**Kick-off: automatic reach truck**

Our customer builds shuttle warehouses and sells the trucks as part of each installation. It needs a driverless reach truck to carry pallets between the shuttle stations and the racks. Its own technicians run and service the trucks, and must be able to drive one by hand from a seat under an overhead guard.

**Work**
- Payload 1,600 kg, load centre 600 mm from the fork face.
- Plastic pallets 1,200 wide x 1,000 deep x 150 mm.
- Forks up to 4,500 mm. The first 1,600 mm of lift must not extend the mast.
- Set the pallet down with at least 150 mm between it and the chassis.
- Correct 40 mm of sideways error each way.
- Travel 6 km/h; lift 0.25 m/s laden.

**Limits**
- Width 1,250 mm: the lanes are already marked out.
- Length 2,800 mm over the forks, ready to travel.
- Doorways 2,700 mm high.
- Mass 3,050 kg with battery, on which the customer has planned its floors.
- Dry indoor concrete, with ridges up to 10 mm.

**Must fit**
- A 48 V lead battery in the size that the customer's hoists and chargers suit: DIN 43531, 1,223 x 283 x 784 mm, about 740 kg. It must come out with a plain hoist.
- Forks to ISO 2328 class 2B.

**Standards**
- Stability to ISO 22915-3, with a 4% slope at full height.
- Driverless operation to ISO 3691-4; truck safety to ISO 3691-1.

**Business**
- 300 trucks a year.
- Works cost EUR 45,000 without battery, and no more than EUR 40,000 for tooling.

Processes and suppliers are open. Show me early what the stability case costs us in mass.

## Design

**What the load does to the truck**

The worst case is 1,600 kg at full height, reached out, on a 4% slope. Much of the layout follows from keeping the rear wheels down there.

A reach truck can push its forks out with a scissor linkage on the fork carriage, or move the whole mast. A scissor that folds to 150 mm would, at full stretch, hold the load 650 mm further ahead of the mast's rails. That adds 1,600 x 9.81 x 0.65 = 10.2 kN m to the 14 or so that the mast's rollers carry anyway. Their tracks have no such reserve, so the whole mast moves.

The stroke follows from the pallet. Drawn in, a pallet against the fork heels starts 320 mm behind the leg tips. 500 mm of reach leaves about 170 mm clear of the wheel hoods.

The battery stands upright across the truck, between a bulkhead and the mast. Laid lengthwise it would add 940 mm, and the truck would pass 2,800. As it is, the truck measures 2,460 from tail scanner to fork tips. The driver sits sideways behind the bulkhead.

Load wheels and drive wheel are 1,300 apart. I estimate the empty truck's moment about the load axle at 2,845 kg m. Reaching out moves 1,095 kg of mast and carriage by 0.5 m and puts the load 0.92 m ahead of that axle: 2,845 - 548 - 1,472 = 825 kg m. The mast bends the load about 115 mm further, which takes another 184. The rest is what the slope may use up.

So steel fills the room that is left at the rear: two 80 mm slabs in each corner of the base, and a 200 mm counterweight of about 177 kg under the driver's floor. A cast-iron counterweight would need a pattern, and in the same room would weigh 15 kg less. Flame-cut plate suits both the tooling limit and the slope.

**Reaching 4,500 under a 2,700 doorway**

A mast of two frames has rails of at most 2,600 mm here. With about 600 mm of overlap its inner frame rises 2,000 and the forks 4,000. That is too low, so there are three frames. One central ram of 925 mm stroke lifts the forks 1,850 inside the innermost frame; two side rams of 1,325 then add 2,650. From 50 mm, the forks reach 4,550. The lowered mast is 2,390 high.

Leaf chains double both strokes, so the rams carry double loads:
- Free lift: 2 x 1,885 kg is 37 kN. A 70 mm bore needs 96 bar.
- Main lift: 2 x 2,105 + 195 kg is 43 kN. Two 45 mm bores need 136 bar.

The central ram therefore moves first without a sequence valve. The relief opens at 200 bar. At 160 mm/s the central ram takes 37 l/min, so the 16 cm³ pump turns at about 2,310 rpm. The main rams need about 7 kW of oil power from a 14 kW motor.

The rails are sawn rolled channels, 140 x 52 with 15.9 mm walls in the mast and 162 x 62 with 19 mm walls in the legs. All twelve mast rollers are one bought size. A stage has both rollers near its foot, 435 apart, and screwed guides with bronze pads hold the next stage sideways at the top.

**Forks**

The tilt frame hangs on a 70 mm shaft. The load centre lies 742 mm ahead of it, which makes 11.7 kN m. Two 50 mm cylinders, 279 mm below the shaft, give 19.7 kN m at 180 bar. The fork carrier slides on the same shaft by 50 mm each way. Its cylinder pulls 21 kN; I estimate friction at 14.

**Rolling, steering, reaching**

The drive wheel is 343 x 135. An upright motor gives 23 N m through a 20:1 gearbox, about 430 N m at the wheel or 2.5 kN of pull. Rolling resistance of the laden truck is about 0.75 kN.

Turning the tyre on the spot takes roughly 0.6 x 20.9 kN x 135 / 4 = 420 N m. The steering motor's 110 N m through teeth of 72 to 17 gives 466 before losses, about 440 after. That is close for a guessed friction, so its maker must confirm the peak of 700 that I count on. The gearbox hangs in a bolted crossed-roller bearing of 240 mm, so the traction motor and its cables stand still.

Each load wheel carries about 23 kN with the load reached out, 52 mm from the leg's cheek. The axle's 45 mm spigot alone would see about 135 MPa; it passes through cheek and rail and is welded at both.

A truck on three wheels would lean toward its rear corners. A fixed pad there would strike a 10 mm ridge unless it hung higher still, and would then let the truck lean. I use a bought sprung castor under each corner. The spring, of 140 N/mm, presses each wheel down with 0.29 kN and adds 0.066 kN per mm, so a 10 mm ridge makes 0.95 kN. The travel is 15 mm up to the stop. Six 2 mm shims follow the drive tyre's wear.

The reach cylinder pulls 13.6 kN. On the 4% slope the moving mass and load ask for 1.1 kN, plus friction.

**Making 300 a year**

Chassis, carriage and mast frames are cut plate and rolled section, MAG-welded in jigs. This needs fixtures but no casting patterns. The plate that carries both drive motors is welded to its walls first and machined after that, so that these welds don't move the bearing seat; the seams that then join it to the chassis lie far from that seat. Pulleys, hubs and ram parts are turned. Only the thermoformed console lid and the rotation-moulded oil tank need moulds.

Motors, gearbox, bearings, rollers, castors, forks, small cylinders, valves, inverters and sensors are bought. A scanner at the tail, one on each side and two between the legs watch for people. The safety controller has its own encoders for travel, steering, reach and height.

**Eight lines to a moving mast**

Three hoses and five cables must follow 500 mm of reach under the battery. Two hinged arms of 390 mm fold like a knee, with the lines clamped one above another, so they bend the same way at every stroke. On the mast, hoses run in pulley grooves on the chain's own pitch circle.

**Assembly and service**

The welded chassis gets its castors and load wheels, then the reach carriage. The slewing bearing, gearbox and drive wheel go in from below, the motors from above. The mast is nested on its own, set into its two blocks and bolted at the foot; tilt frame and fork carrier come with it. Forks and battery go on last.

A rear door opens on the traction and steering motors and the brake release while seat and steering wheel stay in place. The drive wheel slides off sideways and drops out through the base. For a battery change, two drop pins couple the tray to the reach carriage, which draws it forward to where a hoist can take it.

**Check against the memo**

- Payload: met by every cylinder; frames and welds to be proved by a load test.
- Fork height: met, 4,550 for 4,500. Lift without extending the mast: met, 1,850 for 1,600. The backrest does pass the mast's top once the forks are above 915.
- Pallet clearance: met, about 170 for 150. Sideways correction: met, 50 each way for 40.
- Travel: met on paper, 7.0 km/h for 6. Lift: met on paper, 0.32 m/s for 0.25.
- Width: not yet safe. It is drawn at exactly 1,250, so skirt, leg sides and wheel hoods must come in by the welding tolerance. Length: met, 2,460 now and 2,780 with the longer wheelbase, for 2,800. Doorway: met, 2,390 for 2,700.
- Mass: missed. My estimate is 3,505 kg, 15% over. Stability's share is the counterweight's 177 kg plus four corner slabs, which I have yet to add up for you. Taking out 455 kg of ballast would cost more than 500 kg m and fail the slope, so I put stability first. Of the 340 mm of length still free, 20 stay for welding tolerance and 320 must go into the wheelbase to replace ballast; what that saves has to be worked out, and the customer asked whether its floors bear the rest.
- 4% slope: to be tested on a tilt table. Forks at 5,000 would leave 4.1%, and a few kilos mustn't decide whether it tips. So they stop at 50 + 1,850 + 2,650 = 4,550, with 50 to spare for chain stretch. Of the (825 - 184) / 0.041 = 15,634 kg m that the slope works on, this takes 2,105 x 0.45 + 195 x 0.225 = 991, and I estimate 641 / 14,643 = 4.4%. At 4% that leaves 55 kg m, so the battery must come within 65 kg of its 740.
- Ridges: met, 15 mm of castor travel. Reached out with the load, the rear carries (825 - 184) x 9.81 / 1,300 = 4.8 kN, and only 3.9 once the wheelbase is 320 longer. A ridge under both castors takes 1.9 of that. Springs of 487 N/mm would take 6.6 and lift the drive wheel, and a lifted wheel neither steers nor brakes. The truck still only creeps there. On soft springs it leans sooner, so the tilt table must try it sideways too.
- Battery: missed. Size and hoist suit, and two corner stops on the runners hold a plain box at its front and its ends. But the tray needs draw lugs that stand out past the standard box, so a plain DIN tray won't do. A loose draw bar must replace the lugs; it must hook behind the tray low down, as a pull at the lifting eyes could tip the battery. Only 5 mm are free there, and how the bar gets in has to be worked out. Fork standard: met, 407 over the carrier's bars and 107 + 45 = 152 below them. Manual driving: seat, steering wheel and pedals are in; the guard still needs its drop test to ISO 6055.
- ISO 3691-4 and 3691-1: to be tested, including whether a finger can reach the steering gears.
- Works cost and tooling: not costed; suppliers' prices, welding hours, jigs and two moulds have to be added up before release. Plate ballast, rolled rails and bought drives serve both.

Weak spots still open: with the load shifted 50 mm, the roller tracks see about 795 MPa in the mast, and about 800 in the legs over a floor joint, where S355 bears 800. That leaves no margin: the rails need a harder steel, or the rollers a wider spacing. Plain channels with both rollers at the foot make a softer mast than I-rails with head rollers would. Its bend has to be measured, as 55 / 1,600 = 34 mm more would fail the slope. The castors must be reshimmed as the drive tyre wears: more than 5 mm behind, a 10 mm ridge puts them on their stops and lifts the drive wheel. So the vehicle computer sets the travel encoder against the lidar over each day's straight runs, where 2 mm off the tyre's radius show as 2 / 171.5 = 1.2%. Once a shim is due, the valve board bars reaching out with a load, in manual too.

The model that follows has neither the longer wheelbase nor the draw bar yet. Both hold up its release, and so do the mass, the width and the roller tracks.

design.py (build123d, millimetres) builds the pieces and their assembly, and ends with product, the parts list, where each made piece names the folder of its shop programs. Its other words: bodies: what moves as one, the first standing still; joins: how the copies of a body hold; joints: a tree, each at 0 in the pose drawn; stops: copies that meet at the end of a range; loops: pins that close a linkage; couples: gears, screws, belts and cables; rolls: how it runs on the floor; springs: their two ends; cables: drawn only; order: each copy with the way it comes from, and how far; show: about six seconds of the product at work; along: threaded on before the wire is fixed; carries: the load of its use; yearly: how many are made in a year; spec: the ratings, loads, sizes and flows of such a product; drives: what moves each axis; tools: tool points with their payload. Part 1 of 8:

FILE: design.py
"""Automatic moving-mast reach truck, 1,600 kg, three-stage mast with full free lift.

x runs toward the fork tips, y to the far side. Chassis plates are drawn from the truck's datum lines, mast pieces
with the mast closed, and fork carriage pieces with heights from the forks' top face.
"""
import math
from functools import cache

from build123d import *


# ---- Threads and fits
PITCH = {4: 0.7, 5: 0.8, 6: 1, 8: 1.25, 10: 1.5, 12: 1.75, 16: 2, 20: 2.5}
CLEAR = {4: 4.5, 5: 5.5, 6: 6.6, 8: 9, 10: 11, 12: 13.5, 16: 17.5, 20: 22}
RUN, PRESS, SLIP, PISTON_PLAY = 0.08, 0.06, 0.2, 0.6  # off a running shaft, on a pressed one, off a loose pin, between a ram's metal parts, which its guide rings keep apart
BUSH_PRESS, SIDE_PLAY, END_PLAY = 0.09, 0.6, 0.8  # on a bronze bush; between welded frames, a side; along pins and in hooks
BEARING_FIT, SQUEEZE, PILOT_PLAY = 0.03, 0.4, 0.05  # on the seat of a fixed bearing ring; of a seal's lip, a side; in a centring pilot
GROMMET_RIM, POST_GROMMET, COVER_GROMMET, ROOF_GROMMET, BULK_GROMMET = 3, (25, 19, 5), (16, 12, 4), (22, 16, 6), (22, 14, 20)  # flange; hole, bore and panel
PLATE_GROMMET = (50, 42, 25)  # in the carriage's sides and the mast's waist tie
SPIGOT_D, SPIGOT_L = 25, 12  # locates every welded stub in its hole
EDGE_BREAK = 0.3  # on cut edges that a hand or a hose meets; flat blanks, sawn ends and notches are dressed by hand at the bench

# ---- Base and legs
TAIL, HALF_W, BASE_Z, DECK_Z, PLATE = 10, 625, 85, 290, 12
INNER_W = HALF_W - PLATE
CORNER_R, BOW_R, BOW_Y, BOW_ANGLE = 125, 1100, 274, 18
BELLY_T, BELLY_HOLE, DECK_HOLE = 25, 384, 344
WHEEL_WAY, BELLY_WAY, DECK_WAY = 172, 180, 140  # the drive wheel slides off its hub toward the near side and drops out: how far, and half the width in each plate
SLAB_T, SLAB_FRONT, SLAB_STEP = 80, 480, 210  # two slabs, one on the other, fill each rear corner of the base
SLAB_INNER = [(345, 310), (120, 10)]  # their inner edge behind and ahead of the step: near, far
SLAB_LAND = 8  # the far slabs follow the belly plate's hole round the drive wheel, and leave this much of the plate for the weld
SLAB_Z = BASE_Z + BELLY_T + SLAB_T  # where the two meet
BULK_X, BULK_T, BULK_TOP = 520, 20, 1090
BULK_FRONT = BULK_X + BULK_T
SEAM_X, LEG_TIP, SOLE_END, SIDE_END = 1040, 1650, 1350, 1435
HOOD_T, HOOD_Z, HOOD_ANGLE = 8, 292, 60
# Walls of 5/8 in leave the mast's 107.7 rollers 0.55 of play, and walls of 3/4 in the legs' 123 rollers 0.9, more than the sections' tolerance.
RAIL_D, RAIL_W, RAIL_T = 140, 52, 25.4 * 5 / 8
LEG_D, LEG_W, LEG_T = 162, 62, 25.4 * 3 / 4  # the channel inside each leg
LEG_Y, TRACK_Z = 440, 170
CHEEK_Y = LEG_Y + LEG_W
WELL_Y = CHEEK_Y + PLATE
STOP_L, STOP_T, STOP_H, STOP_PITCH = 36, 25, 100, 56
BUFFER_D, BUFFER_H = 40, 30
BUFFER_Y = LEG_Y - BUFFER_D / 2 - 2

# ---- Stabilisers: a sprung castor swivels about the centre of each rear corner of the skirt; its sizes count from that axis and from the floor
CORNER_X = TAIL + (HALF_W - BOW_Y) * math.tan(math.radians(BOW_ANGLE))
CORNER_HALF_ANGLE = (90 - BOW_ANGLE) / 2
CASTOR_X, CASTOR_Y = CORNER_X + CORNER_R * math.tan(math.radians(CORNER_HALF_ANGLE)), HALF_W - CORNER_R
CASTOR_D, CASTOR_AXLE_D = 125, 20
CASTOR_W, CASTOR_HUB_D, CASTOR_TRAIL, CASTOR_LOW = 60, 100, 40, 40  # the last is the fork's lower edge
CASTOR_WELL = 2 * (CORNER_R - PLATE)
CASTOR_Z = CASTOR_D / 2
CASTOR_H, CASTOR_PLATE, CASTOR_BOLTS = 178, (140, 175, 10), (52.5, 70)  # heavy castors' top plate 175 x 140, with holes at 140 x 105
CASTOR_RACE, CASTOR_KINGPIN = (100, 14), (30, 40, 3)  # across and high; across, and its head
CASTOR_T, CASTOR_PLAY, CASTOR_ARM, CASTOR_PIN_D, CASTOR_EYE_R = 8, 1, 80, 16, 18
CASTOR_TRAVEL = (-3, 15)  # of the wheel, down and up to its stops
SPRING_D, SPRING_BORE, SPRING_FREE, SPRING_FITTED, SPRING_RATE = 40, 20, 64, 61, 140  # die spring ISO 10243, blue; N/mm
SPRING_X, SPRING_LEVER, SPRING_PEG = -84, 55, (19, 8)  # its seat in the fork, and its height above the arm's pivot
CASTOR_PIVOT_X, SPRING_END, SPRING_Z = CASTOR_TRAIL - CASTOR_ARM, SPRING_X + SPRING_FITTED, CASTOR_Z + SPRING_LEVER
CASTOR_CROWN_Z = CASTOR_H - CASTOR_PLATE[2] - CASTOR_RACE[1]
CASTOR_PILOT, CASTOR_PILOT_L, CASTOR_PILOT_PLAY = 25, 20, 0.3  # centres the shims, and the castor in its slab
CASTOR_SHIM_T, SHIM_SCREW_X, SHIM_SCREW_SINK = 2, 58, (11, 8)  # one screw holds the shims on the plate, and its head clocks the castor
CASTOR_SHIMS = (SLAB_Z - CASTOR_H) // CASTOR_SHIM_T

# ---- Load wheels; places along the axle count from the leg's cheek
AXLE_X, LOAD_D, LOAD_W, TYRE_AT, TYRE_BAND = 1510, 285, 100, 2, 8
AXLE_Z = LOAD_D / 2
HUB_D, HUB_FROM, HUB_TO, HUB_COLLAR, CAP_T, CAP_PCD = 196, 3, 101, 4, 4, 120
CAP_D = HUB_D + 2 * HUB_COLLAR  # the tyre's band lies between collar and cap
TAPER_BORE, TAPER_OD, TAPER_W, TAPER_AT, TAPER_GAP = 50, 90, 21.75, 30, 9  # bearing 30210
SEAL_D, SEAL_AT, NOSE_D, NOSE_AT = 70, 18, 104, 17  # the hub's nose carries the seal, inside the brake
# The brake rubs at a radius of 70, so 120 Nm take 5.7 kN of pull at a friction of 0.3. Its armature carries the flux for that at 1.35 T, and gives 8 kN at 1.6 T.
MAGNET_BORE, MAGNET_D, MAGNET_H, MAGNET_FLANGE, ARMATURE_T, AIR_GAP, BRAKE_ROOM = 108, 172, 27, 15, 9, 0.4, 176
BRAKE_FLOOR = MAGNET_H + AIR_GAP + ARMATURE_T
BRAKE_PEG, BRAKE_PEG_L, BRAKE_PEG_PCD = 8, 8, 140  # carry the brake's torque into hub and cheek
AXLE_THREAD, AXLE_L, AXLE_NUT_H = 45, 97, 13  # M45 x 1.5 for a self-locking GUK nut
AXLE_SPIGOT, AXLE_BEVEL = 45, 6  # goes through cheek and rail; the weld grooves at its root and its end
NUT_AT = TAPER_AT + 2 * TAPER_W + TAPER_GAP

# ---- Drive unit
DRIVE_X, DRIVE_D, DRIVE_W, RIM_D, RIM_FACE, WHEEL_PCD = 210, 343, 135, 270, -22, 90
DRIVE_Z = DRIVE_D / 2
CASE_Z, CASE_TOP, LAY_Y, CASE_PILOT = 350, 392, 90, 110
HELICAL, BEVEL = 3.5, 5.7
MODULE, RING_TEETH, PINION_TEETH, BACKLASH, FACE_W, RING_STEP, RING_H = 4, 72, 17, 0.25, 26, 6, 34
PINION_W, PINION_BORE, KEY_W, KEY_OUT = 30, 25, 8, 3.3  # DIN 6885 key 8 x 7
SLEW_BORE, SLEW_OD, SLEW_H, SLEW_PITCH, SLEW_IN, SLEW_OUT, SLEW_SINK, SLEW_N = 115, 240, 28, 178, 139, 217, 8.6, 12
SLEW_Z, SLEW_SEAT, SLEW_SPIGOT = CASE_TOP + RING_H, 4, 5  # the bearing is centred in a recess of the drive plate and on a spigot of the ring gear
DRIVE_PLATE_Z, DRIVE_PLATE_T, DRIVE_PLATE_Y, GUSSET_X, GUSSET_T = SLEW_Z + SLEW_H - SLEW_SEAT, 25, (-170, 125), 385, 15
BEAM_X, RIB_X, RIB_Y = 52, (60, 300), 240  # the walls under the drive plate, on both sides of the wheel
MOTOR_Z = DRIVE_PLATE_Z + DRIVE_PLATE_T
MOTOR_D, MOTOR_H, MOTOR_PILOT, MOTOR_BOLTS, MOTOR_FLANGE = 200, 280, 190, (96, 86), 15
BRAKE_D, BRAKE_H, BRAKE_PCD, RELEASE_Z, RELEASE_L = 165, 66, 145, 46, 150  # the hand release points at the rear door
ROTOR_END, STEER_H, ENCODER_D, ENCODER_H, ENCODER_FLANGE, ENCODER_PCD = MOTOR_H + 45, 270, 58, 38, 92, 76
STEER_Y, STEER_PILOT, STEER_BOLTS, STEER_FLANGE = MODULE * (RING_TEETH + PINION_TEETH) / 2, 80, 43, 10
PINION_Z = CASE_TOP + RING_STEP - 1
INDEX_R, INDEX_D, INDEX_PITCH = 128, 12, 1  # the switch, M12 x 1 to IEC 60947-5-2, looks at a hole in the ring gear when the wheel is straight
INDEX_X = DRIVE_X + INDEX_R

# ---- Hydraulic supply and power electronics
PUMP_AT, STAND_L, STAND_W, STAND_H, STAND_T, STAND_HOLE, PUMP_MOUNTS, PUMP_BOLTS = (235, 385), 240, 230, 170, 8, 160, (75, 95), [(28, -55), (-28, 55)]
PUMP_Z = DECK_Z + STAND_H + BUFFER_H
TANK_L, TANK_W, TANK_H, TANK_R, TANK_WALL, TANK_Y = 152, 440, 470, 25, 5, 357
FILTER_AT, FILLER_AT, SUCTION_AT, DRAIN_AT = (75, 70), (165, 40), (PUMP_AT[1] - TANK_Y, 28, 90), (48, 12, 40)  # y and size of the tank's openings; the last two's height
DIPSTICK_L, DRAIN_THREAD, DRAIN_BACK = 200, 16, 85  # the drain hose ends in a valve in the sill, this far from the sill's far end
TANK_SEAL = 4  # wall of the rubber bush in each opening
TANK_BEADS, BEAD_R, BEAD_DEPTH = (165, 365), 30, 7
TANK_X = BULK_X - TANK_L / 2
STRAP_Z, STRAP_W, STRAP_T, STRAP_EAR, STRAP_GAP, STRAP_PAD = 600, 40, 2, 30, 4, 6
VALVE_AT, VALVE_SIZE, VALVE_BOLTS = (430, -15), (110, 200, 85), (40, 85)
INVERTER_Y, INVERTER_Z, INVERTER_BOLTS = (-95, 50), 725, (58, 88)

# ---- Body, posts and guard
PANEL_T, CREASE_X, CREASE_R, CREASE_ANGLE, FACET_L, FACET_R = 5, 215, 24, 22, 85, 130
PANEL_REAR_Z, PANEL_PEAK, PANEL_SWEEP = 1163, (257, 1275), (310, 1140, 160)
SHELL_T, SHELL_Z, SLOT_Z = 8, 1100, (1760, 1990)
POST_X, POST_L, POST_W, POST_T = 260, 40, 80, 5
POST_Y = INNER_W - SHELL_T - POST_W / 2
GUARD_Z, GUARD_H, GUARD_X, GUARD_KNEE, GUARD_NOSE, ROOF_T = 2150, 105, 700, 480, 65, 6
SLATS, SLAT_PITCH, SLAT_T, SLAT_H = 7, 150, 10, 40
BEACON_AT, LIDAR_AT, ROOF_BOLTS = (170, -535), (190, 300), 42
SILL_T, SILL_X, SILL_Y, SILL_TOP, WALL_T, WALL_Z, WALL_TOP, WALL_RETURN = 6, 31, -180, 420, 3, 375, 1280, 200
LAP_Z, WALL_SCREWS_Y, WALL_SCREW_X, WALL_SCREW_BACK, COVER_SCREWS_X = 400, (-110, 110), 130, 30, (260, 470)
DOOR_Y, DOOR_BACK, DOOR_Z, DOOR_GAP, DOOR_SWING, DOOR_VENTS = -125, 52, (411, 848), 2, 195, [(15, 520), (15, 770)]  # near edge, and far edge from the wall's end; it shuts on the sill
DOOR_SLOT, SLOT_PITCH, SLOTS = (220, 6), 14, 8  # in each vent: too narrow for a finger, with the ring gear behind them (ISO 13857)
HINGE_D, HINGE_L, HINGE_PIN, HINGE_LIFT, HINGE_TAB, HINGES_Z = 12, 60, 7, 22, 10, (480, 780)
LATCH_D, LATCH_FLATS, LATCH_L, LATCH_CAM, LATCH_BACK, LATCH_Z = 22, 20, 18, 35, 77, 630  # quarter-turn latch in its standard cut-out
HATCH_WAY, HATCH_LAP, HATCH_T = (392, 498, 382, 560), (10, 20), 2  # over the oil filter and the filler, behind the seat
COVER_Z, COVER_T, COVER_R, COVER_DUCT, DUCT_T = 880, 4, 40, (487, -130, 50), 2
LEDGE_L, LEDGE_W, LEDGE_PITCH = 80, 30, 50
SEAT_AT, SEAT_BOLTS = (275, 150), (140, 130)
PEDAL_X, PEDAL_Z, PEDAL_T, RISER_SCREWS = 211, 545, 4, [(-240, 400), (-470, 400)]  # the driver's floor, a step above the entry and 460 under the cushion
PEDAL_LEDGES_Y, PEDAL_LEDGE_X = (-230, -370, -540), 350  # it lies on three ledges on the bulkhead and one on the near panel
COVER_LOW, COVER_LAP_Z, SILL_HIGH = PEDAL_Z + 8, PEDAL_Z + 33, PEDAL_Z + 53  # the cover comes off over that floor
COUNTERWEIGHT, COUNTERWEIGHT_NOTCH, COUNTERWEIGHT_T = (PEDAL_X + PEDAL_T, 505, -600, -192), (285, -520), 200  # under that floor, with a corner cut out for the post
POD_T, POD_END, STEERING_AT, POD_BOLTS = 6, (240, 30), (135, -75), 55
FLOOR_T, EDGE_W, FLOOR_GAP = 4, 34, 8
FLOOR_SCREWS, EDGE_SCREWS, PEDAL_AT = [(90, -215), (185, -215), (160, -490)], [(40, -215), (103, -478)], (365, -460)
SCANNER_L, SCANNER_W, SCANNER_Z, SCANNER_T, SCANNER_NOTCH = 140, 112, 124, 5, (25, 234, 264)
SCANNER_SLOT = (75, 138, 168)  # the scanner hangs head down, so that it sees a person 200 high on the floor (ISO 3691-4)
SCANNER_BOLTS = [(-15, 195), (-15, 255)]

# ---- Console and battery
CONSOLE_X, CONSOLE_TOP, TRAY_X, TRAY_T, TRAY_TOP, TRAY_LIP = 810, 1328, 477, 5, 1284, 32
TRAY_W = INNER_W - PANEL_T
TRAY_MID, TRAY_FLOOR = (TRAY_X + CONSOLE_X - 2) / 2, BULK_TOP + TRAY_T
LID_L, LID_T, LID_H, LID_RIM, LID_SLOPE = CONSOLE_X - 2 - TRAY_X, 5.3, 46, 36, 24
LID_SCREWS = [(x * (LID_L / 2 - 22), y) for x in (-1, 1) for y in (-560, 0, 560)]
STOP_BUTTONS, KEY_AT, JOYSTICK_AT, BUTTON_HOLE, JOYSTICK_HOLE = [(72, -450), (72, 450)], (-40, -250), (-40, 150), 22.3, 44  # IEC 60947-5-1 holes
DASH_Y, TERMINAL_AT, TERMINAL_LEAN, TERMINAL_RISE, VESA = -400, (430, -490), 20, 150, 75
TERMINAL_STAND_W, TERMINAL_STAND_T, TERMINAL_FOOT = 100, 5, 70
# place on the console's floor and size of each electric unit
MODULES = {"Vehicle computer": ((650, -480), (200, 150, 70)), "Safety controller": ((660, -320), (200, 110, 75)), "Line contactor": ((600, -190), (70, 70, 100)),
           "Main fuse": ((600, -100), (90, 36, 40)), "Minus bar": ((720, -150), (80, 50, 42)), "Control fuses": ((610, 20), (72, 50, 45)),
           "Key relay": ((730, 30), (60, 45, 60)), "Converter": ((650, 150), (170, 100, 60)), "Steering controller": ((650, 490), (160, 130, 60))}
SOCKET_COLUMNS, SOCKET_PITCH, SOCKET_ROW = 12, 16, 36  # on the safety controller
PLUG_AT, PLUG_SIZE, PLUG_LEADS_Z, PLUG_PITCH = (490, 1190), (96, 140, 50), 1215, 40  # on the console's front wall, beside the mast
EAR_L, EAR_T = 16, 5  # the screw ears of electric units
BOARD_AT, BOARD_L, BOARD_W, BOARD_T, BOARD_INSET, SPACER_H = (650, 315), 160, 110, 1.6, 6, 12
BOARD_HOLES = [(x * (BOARD_L / 2 - BOARD_INSET), y * (BOARD_W / 2 - BOARD_INSET)) for x in (-1, 1) for y in (-1, 1)]
BOARD_PLUGS = {"supply": (-55, -44), "joystick": (0, -44), "bus": (45, -44), "valves": (-14, 44), "mast": (42, 44)}
BATTERY_X, BATTERY_L, BATTERY_W, BATTERY_H, BATTERY_T, BATTERY_END = 545, 283, 1223, 784, 5, 8  # DIN 43531, 48 V
RUNNER_T, STOP_ARM = 12, (30, 10)  # the battery stop's arm beside the battery's end: length and thickness
BATTERY_WALL, EDGE_GUARD = 750, (11, 120, 14)  # the leads leave over the front wall, on a rubber strip
DRAW_Y, DRAW_Z, DRAW_W, DRAW_PIN, DRAW_DEPTH, STOW_Y = 386, 545, 36, 12, 40, 300  # two pins couple the battery to the reach carriage, which draws it out
RUNNER_Y = BATTERY_W / 2 - BATTERY_END - 1 - STOP_H / 2
BATTERY_Z, BATTERY_MID = DECK_Z + RUNNER_T, BATTERY_X + BATTERY_L / 2
BATTERY_STOP_X = BATTERY_X + BATTERY_L + 1 + STOP_L / 2
EYE_PITCH, EYE_Z, EYE_D, EYE_RING, LEVEL_Z, LEVEL_THREAD = 120, 753, 28, 46, 658, 16
CELL_L, CELL_W, CELL_H, CELL_ROWS, CELL_COLUMNS, CELL_GAP = 65, 198, 685, 6, 4, 0.4  # 3 PzS 465

# ---- Rollers, pins and lugs
ROLLER_D, ROLLER_W, ROLLER_BORE, COLLAR_D, COLLAR_L, STUB_L, STAGE_GAP = 107.7, 31, 45, 60, 7, 34, 4
REACH_ROLLER_D, REACH_ROLLER_W, REACH_ROLLER_BORE, REACH_COLLAR_D, REACH_COLLAR_L = 123, 40, 55, 70, 5
REACH_STUB_L = STUB_L + (LEG_W - LEG_T) - (RAIL_W - RAIL_T)
PAD_D, PEG_D, PEG_L, SHIM_T = 40, 20, 8, 2  # the shim under each pad is picked at assembly, 0.1 to 4 thick, to leave SIDE_PLAY
PIN_D, PIN_HEAD, LUG_REACH, LUG_W, LUG_GAP, ROD_EYE_W = 25, 4, 35, 52, 31, 30
BUSH_BORE, BUSH_OD, BUSH_FLANGE = 50, 58, 2

# ---- Reach carriage
REACH, THICK = 500, 25
TOWER_Y = LEG_Y - STAGE_GAP
TOWER_IN = TOWER_Y - THICK
CARRIAGE_REAR, CARRIAGE_FRONT, CARRIAGE_Z, TOWER_X, TOWER_TOP = BULK_FRONT + BUFFER_H, 1115, 90, (908, 1055), 724
REACH_ROLLERS_X, CROSS_X, CROSS_TOP = (606, LEG_TIP - STOP_L - REACH - REACH_ROLLER_D / 2), 845, 500
CARRIAGE_FLOOR_Z, CARRIAGE_FLOOR_T = 102, 8  # its top face and its thickness
CROSS_WINDOW, CROSS_RISER = (330, 185, 450), (110, 320)  # half width, bottom and top; half width and top of the part that stands in it and carries the lines
BLOCK_X, BLOCK_H, BLOCK_T, TRUNNION_X, CAP_L, BLOCK_BOLTS, CAP_BOLTS = 898, 122, 40, 1003, 55, (924, 950), 42
# A tongue on each carriage side stands in a rebate of the mast block and takes the mast's forward pull: 21 kN, in a stop with the load raised, press it with 140 MPa.
TONGUE_X, TONGUE_H, TONGUE_PLAY, RELIEF_R = 978, 6, 0.5, 7
TRUNNION_Z = TOWER_TOP + BLOCK_H / 2
BLOCK_Y = TOWER_Y - THICK / 2
REACH_RAM_Y, REACH_RAM_Z, REACH_RAM_L = -270, BASE_Z + BELLY_T + LUG_REACH, 720
SIDE_SCANNER_AT, TOWER_HOLE = (1082, 365), (960, 365)
FLOOR_SCANNER_AT, CARRIAGE_NOSE = (1140, 135), (1175, 190)  # between the legs: they scan 165 above the floor toward the forks, under a carried pallet
REACH_ENCODER_AT, REACH_ENCODER = (-362, 215), (70, 60, 70)  # on the bulkhead; its wire is hooked to the cross plate
HEIGHT_ENCODER_AT, HEIGHT_ENCODER = (358, 280), (100, 72, 100)  # on the far outer rail; its wire is hooked to the end of the tilt shaft
NOZZLE_L, WIRE_EYE_AT, WIRE_EYE_R = 10, 10, 7
# Thermoplastic mast hose SAE 100R18, 207 bar, of the kind made to run over sheaves: DN12, DN10 and DN6, with least bend radii of 90, 51 and 45
LIFT_HOSE, FREE_HOSE, AUX_HOSE = 20, 17, 12.5

# ---- Hose knee: two hinged arms carry all lines from the bulkhead to the carriage, clamped one above another, and fold them the same way at every stroke
# each line's size, its height above the lowest, and where it comes down behind the bulkhead
LOOP = {"lift": (LIFT_HOSE, 0, 422), "feed": (AUX_HOSE, 20, 441), "return": (AUX_HOSE, 36, 456), "near scanner": (6, 49, 467), "far scanner": (6, 58, 475), "height": (6, 67, 483),
        "data": (7, 77, 492), "loom": (9, 89, 502)}
LOOP_Y, LOOP_TURN, LOOP_ROOT_R, LOOP_APEX_R, LOOP_RISE = -50, 103, 90, 100, 26  # the loop as it lies with the mast drawn in; the lowest line's height above the arms
LOOP_WINDOW, TRANSIT_RIM, TRANSIT_T, TRANSIT_SCREWS = (-20, 20, -18, 102), 18, 12, [(y, z) for y in (-29, 29) for z in (0, 84)]
KNEE_ROOT, KNEE_L, KNEE_W, KNEE_T, KNEE_SEAT, KNEE_COLLAR, KNEE_FLANGE = (620, -15), 390, 44, 10, 28, 10, 1.5
KNEE_STEP, KNEE_X = KNEE_COLLAR + KNEE_FLANGE + KNEE_T, (BULK_FRONT + CROSS_X) / 2
KNEE_TOPS = [CARRIAGE_FLOOR_Z + k * KNEE_STEP for k in (2, 1)]  # of the rear and the front arm
LOOP_Z = [z + LOOP_RISE for z in KNEE_TOPS]
JAW_W, JAW_T, JAW_H, JAW_SCREWS, LINE_GRIP = 18, 20, 136, (9, 128), 0.5  # every clamp's bores are LINE_GRIP smaller than its lines

# ---- Mast
MAST_X, STAGGER, MAST_Y, MAST_Z, MAST_TOP, STAGE_Z, STAGE_L, INNER_L = 1028, 12, 370, 100, 2250, 105, 2185, 2285
MIDDLE_X, INNER_X = MAST_X + STAGGER, MAST_X + 2 * STAGGER
MIDDLE_Y, INNER_Y, ROLLER_PLATE_Y = (MAST_Y - k * (RAIL_W + STAGE_GAP) for k in (1, 2, 3))
OUTER_BACK, MIDDLE_BACK, INNER_BACK = (x - RAIL_D / 2 for x in (MAST_X, MIDDLE_X, INNER_X))
INNER_GAP = INNER_Y - RAIL_W
STAGE_ROLLERS = (60, 495)  # above the rail's foot
HEAD_GUIDE_L, HEAD_GUIDE_H, HEAD_GUIDE_BOLTS = 100, 40, 32  # a pad in the top of each outer and middle rail holds the next stage sideways
MAIN_STROKE, MAIN_OUT, FREE_STROKE, FORK_LOW = 1325, 1300, 925, 50
FORK_Z = FORK_LOW + 2 * (FREE_STROKE + MAIN_OUT)
BAND_X, BAND_H, BAND_R, WAIST_Z, HEAD_TIE_Z, HEAD_TIE_X = 790, 115, 36, 1580, 2010, 835
FOOT_LUG, FOOT_LUG_Y, LOW_TIE_T, LOW_TIE_H, SHELF_T, TIE_T, TIE_H, YOKE_Z, YOKE_T = 50, 344, 20, 45, 30, 15, 120, 900, 20
SOLE_T, WAIST_GUSSET, FOOT_TIE_H, FOOT_TIE_SLOT, PRONG_W, YOKE_Y = 35, 100, 155, (78, 194, 28, 96), 18, 74
SOLE_NOTCH_Y = 300  # the sole's front edge is cut back between the rails
TOP_STOP, TOP_STOP_Y, TOP_STOP_PITCH, STOP_LUG, OVERRUN = (35, 40, 80), 152, 40, 40, 10  # the fork carriage can rise this far past full free lift
SCREEN_W, SCREEN_Z, SCREEN_T, SCREEN_BOLTS, SLEEVE_D, SLEEVE_FLANGE = 660, (1350, 2200), 4, 300, 12, 2
JUNCTION_Z, DISTRIBUTOR_X, DISTRIBUTOR_L, DISTRIBUTOR_W, DISTRIBUTOR_H = 2060, 885, 70, 90, 60  # the distributor hangs under the waist tie
MAIN_AT, FREE_X = (905, 135), 1073
# bore, rod, barrel wall, gland thread, piston length and stroke of the lift rams
MAIN_RAM, FREE_RAM = (45, 36, 6, 56, 126, MAIN_STROKE), (70, 50, 6, 80, 60, FREE_STROKE)
RAM_FOOT, RAM_PILOT, RAM_PORT, HEAD_SOCKET, HEAD_THREAD, HEAD_WALL, GLAND_FLANGE, STUD_L, SEAL_H, SEAL_W = 115, 5, 47, 16, 34, 7, 10, 30, 7, 5
WELD_LAND, WELD_GROOVE = 0.5, 6.5  # the foot's bevel opens the barrel's whole wall to the weld, and its pilot backs the root
VENT_D, VENT_GAP, OIL_RIM, OIL_RECESS, BURST_L = 6, 14, 3, 2, 18
LEAD_IN, END_CONE = (1.9, 7), (0.48, 1.8)  # rise and length of the 15 degree cones that lead the seals in: in a ram's head, and ground on the top end of its barrel and rod
GUIDE_W, GUIDE_T, WIPER_W, WIPER_H = 5.6, 1.5, 4, 5  # guide rings and wipers
FREE_FOOT_Z, CROSSHEAD_Z, CROSSHEAD, CROSSHEAD_AXIS, CHAIN_GUARD_T = STAGE_Z + SHELF_T, 1322, (60, 66, 106), 35, 6
# Leaf chain BL634 (ISO 4347 LH1234): pitch 19.05, plates 18 deep, 27.4 over the pins. It asks for 28.8 between flanges and a tread of 95 across; these are 122 and 98.
CHAIN_H, MAIN_R, FREE_R, PULLEY_W, PULLEY_BORE, PULLEY_SEAT, PULLEY_COLLAR, PULLEY_BUSH_L = 18, 70, 58, 72, 35, 39, 8, 35
# each groove's sides and the depth of what runs in it, so that chain and hoses share one pitch circle
MAIN_GROOVES, FREE_GROOVES = [(3, 32, CHAIN_H), (35, 53, FREE_HOSE), (55.5, 69, AUX_HOSE)], [(3, 32, CHAIN_H), (35, 61, AUX_HOSE)]
MAIN_PULLEY, HANGER_T = (891, 1926), 20  # at full lift the inner frame's anchors stay 351 below the axis, and the free ram's port 419
HANGER_Y = MIDDLE_Y - RAIL_W
RISE_X, FALL_X, FREE_RISE_X, FREE_FALL_X = MAIN_PULLEY[0] - MAIN_R, MAIN_PULLEY[0] + MAIN_R, FREE_X - FREE_R, FREE_X + FREE_R
MAIN_LANES = [HANGER_Y - PULLEY_COLLAR - (a + b) / 2 for a, b, _ in MAIN_GROOVES]
FREE_LANES = [CROSSHEAD[1] / 2 + PULLEY_COLLAR + a + (b - a) * share for (a, b, _), shares in zip(FREE_GROOVES, ([0.5], [0.25, 0.75])) for share in shares]  # chain, and both halves of a twin hose
FREE_PULLEY_Z = CROSSHEAD_Z + CROSSHEAD_AXIS
FREE_PORT_ANGLE = math.degrees(math.atan2(MAIN_LANES[1], FALL_X - FREE_X))  # the port looks at the lane in which its hose comes down
ANCHOR_REACH, ANCHOR_W, ANCHOR_T, ANCHOR_H, INNER_ANCHOR_Z, FORK_ANCHOR_Z = INNER_BACK - FALL_X, 40, 25, 40, 185, 130
ANCHOR_STUD, ADJUSTER_STUD, ADJUSTER_RISE = 50, 88, 28
# Twin clamps hold the lines at both ends of each run over a pulley, in the lanes of its grooves. The lines are drawn 1% taut before the clamps are shut, and so keep their own tension.
CLAMP_PITCH, CLAMP_T, CLAMP_CAP, CLAMP_WALL, CLAMP_SCREWS, CLAMP_TAIL = MAIN_LANES[1] - MAIN_LANES[2], 20, 11, 2.5, (-16, -32), -41
CLAMP_LUG_T, WAIST_CLAMP_Z, FOOT_CLAMP_Z, YOKE_CLAMP_Z, FOOT_LANE, YOKE_LANE = 8, WAIST_Z + 115, 275, 800, 68, 83

# ---- Fork carriage, heights from the forks' top face
FORK_ROLLERS, WEB_X, WEB_T, WEB_Z = (130, 440), FREE_FALL_X + ANCHOR_REACH, 20, (90, 420)
ROLLER_PLATE_X, ROLLER_PLATE_IN = 1002, ROLLER_PLATE_Y - THICK
FIXTURE_HOLES = [(1060, 290), (1115, 470)]  # hold the roller plate while its seat is bored
SHAFT_X, SHAFT_Z, SHAFT_D, SHAFT_L, SHAFT_CHAMFER, NOSE_R = 1188, 474, 70, 750, 1.5, 54
SHAFT_SEAT, SHAFT_BUSH_L, SHIFT_HANGER_T, NIPPLE_D, NIPPLE_ANGLE = 78, 18, 40, 6, 135  # two bushes in each hanger, with a grease room between them
STOP_LUG_TOP = STAGE_Z + INNER_L - TIE_H - FORK_LOW - 2 * FREE_STROKE - OVERRUN
TILT_Z, TILT_REAR, TILT_TUBE, ARM_T, THRUST_T, THRUST_Z, THRUST_W = 195, 1035, 58, 20, 20, (115, 235), 520
TILT_Y = ROLLER_PLATE_IN - TILT_TUBE / 2 - 0.5
TILT_LUG_Y, TILT_LUG_H, TILT_LUG_L, TILT_WINDOW_Y = TILT_Y - LUG_GAP / 2 - PLATE, 80, 50, 165  # the lug stays outside the hoses that the carriage passes
ARM_Y, DIMPLE_D, DIMPLE_DEPTH = ROLLER_PLATE_Y + BUSH_FLANGE + SIDE_PLAY, 10.2, 4
BAR_X, BAR_T, BAR_H, BAR_W, LIP_T, LIP_H, BAR_Z, BAR_SPAN = 1250, 35, 80, 760, 16, 13, 107, 407  # ISO 2328 class 2B
NOTCH_W, NOTCH_PITCH, NOTCHES = 16, 80, 8
SLIDE_T, SLIDE_L, SLIDE_H, SLIDE_AT, SLIDE_BOLTS, SLIDE_SINK = 6, 80, 56, (210, 156), 22, 14.4
THRUST_X = BAR_X - SLIDE_T - RUN - THRUST_T
TILT_EYE_X = THRUST_X - LUG_REACH
SHIFT, SHIFT_Z, SHIFT_L, SHIFT_HANGER_Y, KEEPER_Z, KEEPER_D, KEEPER_HEAD = 50, 345, 280, 280, 155, 20, 8
SHIFT_X, SHIFT_Y = BAR_X - LUG_REACH, LUG_REACH - ARM_Y
CARRIER_POST_W, CARRIER_BOLTS = 60, (240, 390)
FORK_L, FORK_W, FORK_T, FORK_Y, FORK_H = 1000, 100, 45, 280, 545
FORK_TAPER, TIP_POCKET, TIP_SENSOR, TIP_SENSOR_X, TIP_SENSOR_Z, TIP_BOLTS = 520, (130, 22), (60, 17, 14), 955, -9, 15  # a sensor lies in the side of each fork's tip
FORK_GROOVE, FORK_BORE = (5, 9), [(FORK_T / 2, -43, 195), (0, -25, 255)]  # its cable runs along the fork's neutral axis and leaves through the shank's back
PALLET_SENSOR_Z, SENSOR_HANGER_X, SENSOR_HANGER = 20, 1254, (8, 90)  # between the forks' heels, where it sees the edge of the pallet's deck
REST_D, REST_T, REST_R, REST_Z, REST_TOP, REST_BAR_Z, REST_BARS, REST_BAR_D, REST_BAR_T = 70, 10, 90, 215, 1475, 590, 5, 35, 8
REST_SHIM = 1.5  # room on each side between the backrest and the carrier; shims picked at assembly fill it at each bolt
REST_W = BAR_W + 2 * REST_SHIM
DIVERTER_Z, DIVERTER_SIZE, DIVERTER_BOLTS, HOSE_SLOT_Y, HOSE_SLOT_W, DIVERTER_PORTS = 233, (210, 66, 38), (45, 17), 84, 30, (249, 219)
PALLET_X, PALLET_L, PALLET_W, PALLET_H, PALLET_DECK = 1360, 1000, 1200, 150, 40
CARTONS, CARTON, CARTON_X = (2, 5, 6), (435, 236, 236), 1465

# where cables pass
TAIL_CABLE, PEDAL_CABLE, BRAKE_CABLE, BRAKE_SLOT, STEERING_CABLE, DASH_CABLE = (-30, 260), (497, 500), (560, 200), (1300, 1455), (80, STEERING_AT[1]), (350, -465)
REACH_CABLE = (-410, 228)
POST_CABLE_Z, CABLE_WAY, WAIST_HOSES, WAIST_CABLE = 1200, (486, -50, 5), (838, 186), (895, 345)
DUCT_X, DUCT_ROW, DUCT_TURN_Z = 498.5, 8, (858, 849, 840)

UP, DOWN, FORE, AFT, FAR, NEAR = (0, 0, 1), (0, 0, -1), (1, 0, 0), (-1, 0, 0), (0, 1, 0), (0, -1, 0)
SIDES = (-1, 1)  # near, far
BULK_LEADS = [*[(s * BRAKE_CABLE[0], BRAKE_CABLE[1]) for s in SIDES], REACH_CABLE]
LOW, BASE = (Align.MIN,) * 3, (Align.CENTER, Align.CENTER, Align.MIN)
CUT = Mode.SUBTRACT


# ======== Sketches and features that many pieces use
def outline(*corners):
    """A polygon; a corner (x, y, r) is rounded with r."""
    with BuildSketch() as shape:
        Polygon(*[c[:2] for c in corners], align=None)
        for c in corners:
            if len(c) > 2:
                fillet(shape.vertices().sort_by_distance((c[0], c[1], 0))[0], c[2])
    return shape.sketch


def section(*corners):
    """The half section of a round piece; a corner (r, z, c) is chamfered by c."""
    with BuildSketch() as shape:
        Polygon(*[c[:2] for c in corners], align=None)
        for c in corners:
            if len(c) > 2:
                chamfer(shape.vertices().sort_by_distance((c[0], c[1], 0))[0], c[2])
    return Plane.XZ * shape.sketch


def panel(x0, x1, y0, y1, r=0):
    return outline(*[(x, y, r) if r else (x, y) for x, y in ((x0, y0), (x1, y0), (x1, y1), (x0, y1))])


def inset(path, d):
    """The path that runs d to the right of this one."""
    ways = [(Vector(b[:2]) - Vector(a[:2])).normalized() for a, b in zip(path, path[1:])]
    out = []
    for corner, a, b in zip(path, [ways[0], *ways], [*ways, ways[-1]]):
        p = Vector(corner[:2]) + Vector(a.Y + b.Y, -a.X - b.X) * (d / (1 + a.dot(b)))
        out.append((p.X, p.Y, *[r + d * math.copysign(1, a.cross(b).Z) for r in corner[2:]]))
    return out


def strip(path, t):
    """The edge view of a bent sheet that lies to the right of the path."""
    return outline(*path, *reversed(inset(path, t)))


def mirrored(half):
    """Corners of the near half, followed by those of the far half."""
    return [*half, *[(c[0], -c[1], *c[2:]) for c in reversed(half)]]


def onward(start, angle, length):
    return (start[0] + length * math.cos(math.radians(angle)), start[1] + length * math.sin(math.radians(angle)))


def circle_of(pcd, count, start=0, centre=(0, 0)):
    return [onward(centre, start + 360 * k / count, pcd / 2) for k in range(count)]


def four(dx, dy, centre=(0, 0)):
    return [(centre[0] + i * dx, centre[1] + j * dy) for i in SIDES for j in SIDES]


def aim(at, way, x=None):
    """A place whose z axis points along way."""
    return Location(Plane(origin=at, z_dir=way, x_dir=x or (FAR if abs(way[0]) > 0.9 else FORE)))


def holes(d, *centres):
    with Locations(*centres):
        Circle(d / 2, mode=CUT)


def block(x0, x1, y0, y1, z0, z1, mode=Mode.ADD):
    with Locations((x0, y0, z0)):
        Box(x1 - x0, y1 - y0, z1 - z0, align=LOW, mode=mode)


def rod(d, z0, z1, *places, mode=Mode.ADD):
    """Cylinders from z0 to z1 at each place: a point or a Location."""
    with Locations(*(places or [(0, 0)])), Locations((0, 0, z0)):
        Cylinder(d / 2, z1 - z0, align=BASE, mode=mode)


def drilled(d, depth, *places):
    """Blind holes with the drill's point, down from each place."""
    point = d / 2 / math.tan(math.radians(59))
    with Locations(*places), Locations(Location((0, 0, -depth), (180, 0, 0))):
        Cone(d / 2, 0, point, align=BASE, mode=CUT)
    rod(d, -depth, 0, *places, mode=CUT)


def tapped(d, depth, *places, pitch=None):
    """Blind tapped holes, drilled three pitches deeper than the thread."""
    pitch = pitch or PITCH[d]
    drilled(d - pitch, depth + 3 * pitch, *places)
    rod(d, -depth, 0, *places, mode=CUT)


def edges_broken(blank, t, spared=None):
    """A piece of sheet t thick, chamfered on both faces along its outline and its openings, but for round holes and curves of the spared kind."""
    with BuildPart() as piece:
        add(blank)
        normals = {}
        for face in piece.faces():
            for edge in face.edges():
                normals.setdefault(edge, []).append(face.normal_at(edge @ 0.5))
        square = [edge for edge, ways in normals.items() if ways[0].dot(ways[-1]) < 0.5 and edge.geom_type != spared]
        chamfer([edge for edge in square if not edge.is_closed and abs(edge.length - t) > 0.05], EDGE_BREAK)
    return piece.part


def break_ends(axis):
    """Chamfers both sawn ends of the bar or section that is being built."""
    levels = edges().group_by(axis)
    chamfer(levels[0] + levels[-1], EDGE_BREAK)


def channel(depth, width, wall):
    w = depth / 2
    return outline((-w, 0), (w, 0), (w, width), (w - wall, width), (w - wall, wall), (wall - w, wall), (wall - w, width), (-w, width))


def eye_plate(width, reach, hole):
    """A round-ended lug whose seat lies toward +x of its hole."""
    with BuildSketch() as shape:
        Circle(width / 2)
        add(panel(0, reach, -width / 2, width / 2))
        holes(hole, (0, 0))
    return shape.sketch


def tooth_gaps(teeth):
    """The gaps between involute teeth of 20 degrees; a tooth stands on +x."""
    pitch_r = MODULE * teeth / 2
    base, root, tip = pitch_r * math.cos(math.radians(20)), pitch_r - 1.25 * MODULE, pitch_r + 1.2 * MODULE
    involute = lambda r: math.tan(math.acos(base / r)) - math.acos(base / r)
    half = lambda r: math.degrees((math.pi * MODULE / 2 + BACKLASH) / (2 * pitch_r) + involute(max(r, base)) - involute(pitch_r))
    start = max(base, root)
    flank = [onward((0, 0), half(r), r) for r in (start + (tip - start) * k / 5 for k in range(6))]
    foot = onward((0, 0), half(root) - math.degrees(0.08 * (start - root) / root), root)
    with BuildSketch() as gap:
        with BuildLine():
            Line((foot[0], 0), foot)
            if root < base:
                Line(foot, flank[0])
            Spline(*flank)
            Line(flank[-1], (flank[-1][0], 0))
            mirror(about=Plane.XZ)
        make_face()
        fillet([v for v in gap.vertices() if abs(v.X - foot[0]) < 0.01 and abs(v.Y) > 0.1], 0.33 * MODULE * (1 + 4 / teeth))  # as the hob's tip leaves it
    return [Rot(0, 0, (k + 0.5) * 360 / teeth) * gap.sketch for k in range(teeth)]


# ---- Lines in plan that several pieces follow
SKIRT_LINE = mirrored([(SEAM_X, -HALF_W), (CORNER_X, -HALF_W, CORNER_R), (TAIL, -BOW_Y, BOW_R)])
CREASE = (CREASE_X, -INNER_W - PANEL_T)
FACET = onward(CREASE, 180 - CREASE_ANGLE, FACET_L)
PANEL_LINE = [(BULK_FRONT, CREASE[1]), (*CREASE, CREASE_R), (*FACET, FACET_R), onward(FACET, 90 + BOW_ANGLE, FACET_L)]
SHELL_LINE = inset([(POST_X, CREASE[1]), *PANEL_LINE[1:]], PANEL_T)
SHELL_END = SHELL_LINE[-1]
SILL_BOW, SILL_END = (SILL_X, 270, 700), (PANEL_LINE[-1][0] - 3, -PANEL_LINE[-1][1] - 4)
SILL_LINE = [(BULK_X, SILL_Y), (SILL_X, SILL_Y, 30), SILL_BOW, SILL_END]
WALL_LINE = inset([(WALL_RETURN, SILL_Y), *SILL_LINE[1:]], -WALL_T)
SLANT = math.degrees(math.atan2(SILL_END[1] - SILL_BOW[1], SILL_END[0] - SILL_BOW[0]))  # of the sill's and the rear wall's far end

HINGE_AT = (SILL_X - WALL_T - HINGE_D / 2, DOOR_Y - HINGE_TAB / 2)
HATCH = [edge + s * lap for edge, s, lap in zip(HATCH_WAY, 2 * SIDES, sorted(2 * HATCH_LAP))]
HATCH_SCREWS = [(sum(HATCH[:2]) / 2, y - s * 9) for y, s in zip(HATCH[2:], SIDES)]
HOOD_R = HOOD_Z - AXLE_Z
HOOD_KNEE = (AXLE_X + HOOD_R * math.tan(math.radians(HOOD_ANGLE / 2)), HOOD_Z, HOOD_R)
HOOD_LINE = [(SEAM_X, HOOD_Z), HOOD_KNEE, (LEG_TIP, HOOD_Z - (LEG_TIP - HOOD_KNEE[0]) * math.tan(math.radians(HOOD_ANGLE)))]
POST_AT = [(POST_X - POST_L / 2, s * POST_Y) for s in SIDES]
LEDGES = [Pos(SILL_X + LEDGE_W / 2, 110), Pos(BULK_X - LEDGE_W / 2, COVER_DUCT[2] + 4 + LEDGE_L / 2), Pos((POST_X + BULK_X) / 2, INNER_W - LEDGE_W / 2) * Rot(0, 0, 90)]
PEDAL_LEDGES = [*[Pos(BULK_X - LEDGE_W / 2, y) for y in PEDAL_LEDGES_Y], Pos(PEDAL_LEDGE_X, LEDGE_W / 2 - INNER_W) * Rot(0, 0, 90)]
LEDGE_SCREWS, PEDAL_LEDGE_SCREWS = ([tuple((at * Pos(0, s * LEDGE_PITCH / 2)).position)[:2] for at in ledges for s in SIDES] for ledges in (LEDGES, PEDAL_LEDGES))
PEDAL_GROMMET = (PEDAL_CABLE[0], PEDAL_AT[1] + 30)
# The rear half of the lines' loop: a bend at the root, a straight between the arm's two clamps, and a bend to the apex.
LOOP_STRAIGHT = (KNEE_X - BULK_FRONT - TRANSIT_T - (LOOP_ROOT_R + LOOP_APEX_R) * math.sin(math.radians(LOOP_TURN))) / math.cos(math.radians(LOOP_TURN))
LOOP_FROM = onward((BULK_FRONT + TRANSIT_T, LOOP_Y + LOOP_ROOT_R), LOOP_TURN - 90, LOOP_ROOT_R)
LOOP_TO = onward(LOOP_FROM, LOOP_TURN, LOOP_STRAIGHT)
KNEE_CLAMPS = [onward(LOOP_FROM, LOOP_TURN, along) for along in (JAW_T / 2, LOOP_STRAIGHT - JAW_T / 2)]
KNEE_AT, KNEE_END = (KNEE_X, KNEE_ROOT[1] + math.sqrt(KNEE_L ** 2 - (KNEE_X - KNEE_ROOT[0]) ** 2)), (2 * KNEE_X - KNEE_ROOT[0], KNEE_ROOT[1])
STRAP_BOLTS = [TANK_Y + s * (TANK_W / 2 + STRAP_T + STRAP_EAR / 2 + 3) for s in SIDES]


def ears(centre, length):
    """Where the two screws of an electric unit go."""
    return [(centre[0] + s * (length + EAR_L) / 2, centre[1]) for s in SIDES]


def upright_ears(centre, length):
    return [(b, a) for a, b in ears(centre[::-1], length)]


def on_the_slant(back, z, out=0):
    """On the sill's outer face or out from it, back from its far end; x points to that end."""
    along, normal = onward((0, 0), SLANT, 1), onward((0, 0), SLANT + 90, 1)
    return aim((*onward(SILL_END, SLANT, -back), z), (*normal, 0), (*along, 0)) * Pos(0, 0, out)


def transit_window(z):
    """The window for the hose knee's lines, and its transit's tapped holes."""
    with Locations((LOOP_Y, z)):
        add(panel(*LOOP_WINDOW, 15), mode=CUT)
        holes(5, *TRANSIT_SCREWS)


BRAKE_PEGS = circle_of(BRAKE_PEG_PCD, 3)
ENCODER_SCREWS = circle_of(ENCODER_PCD, 2, 90)
SENSOR_L, CAMERA_L, JUNCTION_L, PEDAL_L = 50, 100, 90, 160


# ======== Chassis
def skirt_blank():
    with BuildPart() as skirt:
        extrude(strip(SKIRT_LINE, PLATE), DECK_Z - BASE_Z)
        rod(14, -PLATE, 0, aim((TAIL, TAIL_CABLE[0], TAIL_CABLE[1] - BASE_Z), AFT), mode=CUT)
    return skirt.part


@cache
def make_skirt():
    return edges_broken(skirt_blank(), PLATE)


def rear_plan():
    return outline(*inset(mirrored([(BULK_X, -HALF_W), *SKIRT_LINE[1:3]]), PLATE))


def castor_well(side):
    """The room that a castor swivels in, open toward the skirt's corner."""
    axis = (CASTOR_X, side * CASTOR_Y)
    with BuildSketch() as well:
        SlotCenterPoint(onward(axis, side * (90 + CORNER_HALF_ANGLE), CORNER_R), axis, CASTOR_WELL)
    return well.sketch


def belly_plate_blank():
    with BuildPart() as plate:
        with BuildSketch():
            add(rear_plan())
            holes(BELLY_HOLE, (DRIVE_X, 0))
            add(panel(0, DRIVE_X, -110, 110), mode=CUT)
            add(panel(-20, DRIVE_X + BELLY_WAY, -WHEEL_WAY - 8, 0, 20), mode=CUT)
            add([castor_well(s) for s in SIDES], mode=CUT)
        extrude(amount=BELLY_T)
    return plate.part


@cache
def make_belly_plate():
    return edges_broken(belly_plate_blank(), BELLY_T)


def slab_plan(inner):
    rear, front = inner
    with BuildSketch() as plan:
        add(outline(*inset(mirrored([(BULK_X, -HALF_W), *SKIRT_LINE[1:3]]), PLATE + 4)))
        add(outline((0, rear), (SLAB_STEP, rear, 15), (SLAB_STEP, front, 15), (SLAB_FRONT, front, 15), (SLAB_FRONT, HALF_W), (0, HALF_W)), mode=Mode.INTERSECT)
        holes(BELLY_HOLE + 2 * SLAB_LAND, (DRIVE_X, 0))
    return plan.sketch


def well_slab(inner):
    """Lies on the belly plate, round a castor."""
    with BuildPart() as slab:
        with BuildSketch():
            add(slab_plan(inner))
            add(castor_well(1), mode=CUT)
        extrude(amount=SLAB_T)
    return slab.part


@cache
def make_near_well_slab():
    return well_slab(SLAB_INNER[0])


@cache
def make_far_well_slab():
    return well_slab(SLAB_INNER[1])


def corner_slab(inner, way):
    """Roofs the well and carries the castor. It is welded to the well slab along their flush edges, so that the castor's seat stays free of beads."""
    seat = aim((CASTOR_X, CASTOR_Y, SLAB_T if way == UP else 0), way)
    with BuildPart() as slab:
        extrude(slab_plan(inner), SLAB_T)
        tapped(12, 28, *[seat * Pos(p) for p in four(*CASTOR_BOLTS)])
        drilled(CASTOR_PILOT, CASTOR_PILOT_L + 2, seat)
        drilled(*SHIM_SCREW_SINK, seat * Pos(SHIM_SCREW_X, 0))
    return slab.part


@cache
def make_near_corner_slab():
    return corner_slab(SLAB_INNER[0], UP)


@cache
def make_far_corner_slab():
    return corner_slab(SLAB_INNER[1], DOWN)


@cache
def make_counterweight():
    """With it and the corner slabs the truck holds its rated load reached out at full height on a slope of 4% (ISO 22915-3), though the mast then bends the load 115 forward."""
    (rear, front, near, far), (notch_x, notch_y) = COUNTERWEIGHT, COUNTERWEIGHT_NOTCH
    corners = [(rear, notch_y), (notch_x, notch_y), (notch_x, near), (front, near), (front, far), (rear, far)]
    with BuildPart() as weight:
        extrude(outline(*[(*p, 15) for p in corners]), COUNTERWEIGHT_T)
        tapped(6, 16, *[aim((COUNTERWEIGHT[0], y, z - DECK_Z), AFT) for y, z in RISER_SCREWS])
    return weight.part


def deck_blank():
    with BuildPart() as deck:
        with BuildSketch():
            add(rear_plan())
            holes(DECK_HOLE, (DRIVE_X, 0))
            add(panel(DRIVE_X - DECK_WAY, DRIVE_X + DECK_WAY, -WHEEL_WAY, 0, 20), mode=CUT)
            add(panel(110, 205, -400, -235, 20), mode=CUT)  # hand hole to the reach cylinder's pin
            add(panel(405, 510, -110, 90, 20), mode=CUT)  # hoses and looms
            holes(6, *FLOOR_SCREWS, *EDGE_SCREWS)
        extrude(amount=PLATE)
    return deck.part


@cache
def make_deck():
    return edges_broken(deck_blank(), PLATE)


def bulkhead_blank():
    with BuildPart() as wall:
        with BuildSketch():
            add(panel(-INNER_W, INNER_W, BASE_Z, BULK_TOP))
            add(panel(REACH_RAM_Y - 45, REACH_RAM_Y + 45, REACH_RAM_Z - 36, REACH_RAM_Z + 100, 20), mode=CUT)  # reach cylinder
            transit_window(LOOP_Z[0])
            holes(BULK_GROMMET[0], *BULK_LEADS)
            holes(8, *[(s * BUFFER_Y, TRACK_Z) for s in SIDES], *[(y, STRAP_Z) for y in STRAP_BOLTS], *[p for y in INVERTER_Y for p in four(*INVERTER_BOLTS, (y, INVERTER_Z))])
            holes(5, *upright_ears(REACH_ENCODER_AT, REACH_ENCODER[0]))
        extrude(amount=BULK_T)
    return wall.part


@cache
def make_bulkhead():
    return edges_broken(bulkhead_blank(), BULK_T)


@cache
def make_drive_plate():
    near, far = DRIVE_PLATE_Y
    with BuildPart() as plate:
        with BuildSketch():
            add(outline((BULK_X - DRIVE_X, near), (BULK_X - DRIVE_X, far), (RIB_X[1] - DRIVE_X, far, 15), (RIB_X[1] - DRIVE_X, RIB_Y + 8, 15), (-135, RIB_Y + 8, 15), (-135, near, 15)))
            holes(MOTOR_PILOT, (0, 0))
            holes(STEER_PILOT, (0, STEER_Y))
            add(panel(VALVE_AT[0] - DRIVE_X - 25, VALVE_AT[0] - DRIVE_X + 36, VALVE_AT[1] - 65, VALVE_AT[1] + 65, 15), mode=CUT)  # hoses from the valve block
            add(panel(CABLE_WAY[0] - DRIVE_X, BULK_X, *CABLE_WAY[1:], 8), mode=CUT)
            holes(8, *circle_of(SLEW_OUT, SLEW_N, 15), *four(STEER_BOLTS, STEER_BOLTS, (0, STEER_Y)), *four(*VALVE_BOLTS, (VALVE_AT[0] - DRIVE_X, VALVE_AT[1])))
            holes(12, *four(*MOTOR_BOLTS))
            holes(INDEX_D, (INDEX_R, 0))
        extrude(amount=DRIVE_PLATE_T)
        rod(SLEW_OD + PILOT_PLAY, 0, SLEW_SEAT, mode=CUT)
    return plate.part


def drive_wall(start):
    """Stands between deck and drive plate, from start to the bulkhead, with its corners cut for the welds."""
    length, height = BULK_X - start, DRIVE_PLATE_Z - DECK_Z
    return outline((0, 0), (length - 15, 0), (length, 15), (length, height - 15), (length - 15, height), (0, height))


@cache
def make_drive_gusset():
    with BuildPart() as gusset:
        extrude(drive_wall(GUSSET_X), GUSSET_T)
    return gusset.part


@cache
def make_drive_beam():
    """Carries the whole near edge of the drive plate; the wheel comes off under its arch."""
    with BuildPart() as beam:
        with BuildSketch():
            add(drive_wall(BEAM_X))
            holes(DRIVE_D + 16, (DRIVE_X - BEAM_X, DRIVE_Z - DECK_Z))
        extrude(amount=GUSSET_T)
    return beam.part


@cache
def make_drive_rib():
    with BuildPart() as rib:
        extrude(panel(0, RIB_X[1] - RIB_X[0], 0, DRIVE_PLATE_Z - DECK_Z), GUSSET_T)
    return rib.part


def leg_rail(side):
    length = LEG_TIP - BULK_FRONT
    with BuildPart() as rail:
        extrude(channel(LEG_D, LEG_W, LEG_T), length)
        break_ends(Axis.Z)
        rod(10, -LEG_T, 0, *[aim((s * STOP_PITCH / 2, LEG_T, length - STOP_L / 2), FAR) for s in SIDES], mode=CUT)
        rod(AXLE_SPIGOT, -LEG_T, 0, aim((side * (AXLE_Z - TRACK_Z), 0, AXLE_X - BULK_FRONT), NEAR), mode=CUT)
    return rail.part


@cache
def make_leg_rail():
    return leg_rail(-1)


@cache
def make_far_leg_rail():
    return leg_rail(1)


def leg_cheek_blank():
    with BuildPart() as cheek:
        with BuildSketch():
            add(outline((BULK_FRONT, BASE_Z), (BULK_FRONT, DECK_Z - HOOD_T), (SEAM_X, DECK_Z - HOOD_T), *HOOD_LINE, (LEG_TIP, BASE_Z, 10)))
            holes(AXLE_SPIGOT, (AXLE_X, AXLE_Z))
            holes(BRAKE_PEG + 0.5, (AXLE_X + BRAKE_PEG_PCD / 2, AXLE_Z))
            add(panel(*BRAKE_SLOT, AXLE_Z - 7, AXLE_Z + 7, 5), mode=CUT)
        extrude(amount=PLATE)
    return cheek.part


@cache
def make_leg_cheek():
    return edges_broken(leg_cheek_blank(), PLATE)


def leg_side_blank():
    with BuildPart() as side:
        with BuildSketch():
            add(panel(0, SIDE_END - SEAM_X, 0, HOOD_Z - BASE_Z))
            holes(2 * HOOD_R, (AXLE_X - SEAM_X, AXLE_Z - BASE_Z))
        extrude(amount=PLATE)
    return side.part


@cache
def make_leg_side():
    return edges_broken(leg_side_blank(), PLATE)


def leg_hood_blank():
    with BuildPart() as hood:
        extrude(strip(inset(HOOD_LINE, -HOOD_T), HOOD_T), HALF_W - CHEEK_Y)
    return hood.part


@cache
def make_leg_hood():
    return edges_broken(leg_hood_blank(), HOOD_T)


@cache
def make_leg_deck():
    with BuildPart() as deck:
        Box(SEAM_X - BULK_FRONT, INNER_W - CHEEK_Y, HOOD_T, align=(Align.MIN, Align.CENTER, Align.MIN))
    return deck.part


def leg_sole_blank():
    with BuildPart() as sole:
        Box(SOLE_END - BULK_FRONT, INNER_W - WELL_Y, PLATE, align=(Align.MIN, Align.CENTER, Align.MIN))
    return sole.part


@cache
def make_leg_sole():
    return edges_broken(leg_sole_blank(), PLATE)


@cache
def make_battery_runner():
    """Greased. With the stops off and the draw pins in, the reach carriage slides the battery 320 forward on it, to where a hoist can take it, and back."""
    with BuildPart() as runner:
        Box(SEAM_X - BATTERY_X, STOP_H, RUNNER_T, align=(Align.MIN, Align.CENTER, Align.MIN))
        break_ends(Axis.X)
        rod(10, 0, RUNNER_T, *[(BATTERY_STOP_X - BATTERY_X, s * STOP_PITCH / 2) for s in SIDES], mode=CUT)
    return runner.part


@cache
def make_leg_stop():
    with BuildPart() as stop:
        Box(STOP_L, STOP_H, STOP_T, align=BASE)
        rod(CLEAR[10], 0, STOP_T, *[(0, s * STOP_PITCH / 2) for s in SIDES], mode=CUT)
    return stop.part


@cache
def make_battery_stop():
    """Holds a corner of the battery's plain box, to the front and sideways. The near one is the same piece turned over."""
    face, side, (length, thick) = -STOP_L / 2, BATTERY_W / 2 + 1 - RUNNER_Y, STOP_ARM
    with BuildPart() as stop:
        extrude(outline((face, -STOP_H / 2), (-face, -STOP_H / 2), (-face, side + thick), (face - length, side + thick), (face - length, side), (face, side, 2)), STOP_T)
        rod(CLEAR[10], 0, STOP_T, *[(0, s * STOP_PITCH / 2) for s in SIDES], mode=CUT)
    return stop.part


def castor_flange():
    with BuildSketch() as flange:
        RectangleRounded(*CASTOR_PLATE[:2], CASTOR_PLATE[0] / 2 - CASTOR_BOLTS[0])
        holes(CLEAR[12], *four(*CASTOR_BOLTS))
    return flange.sketch
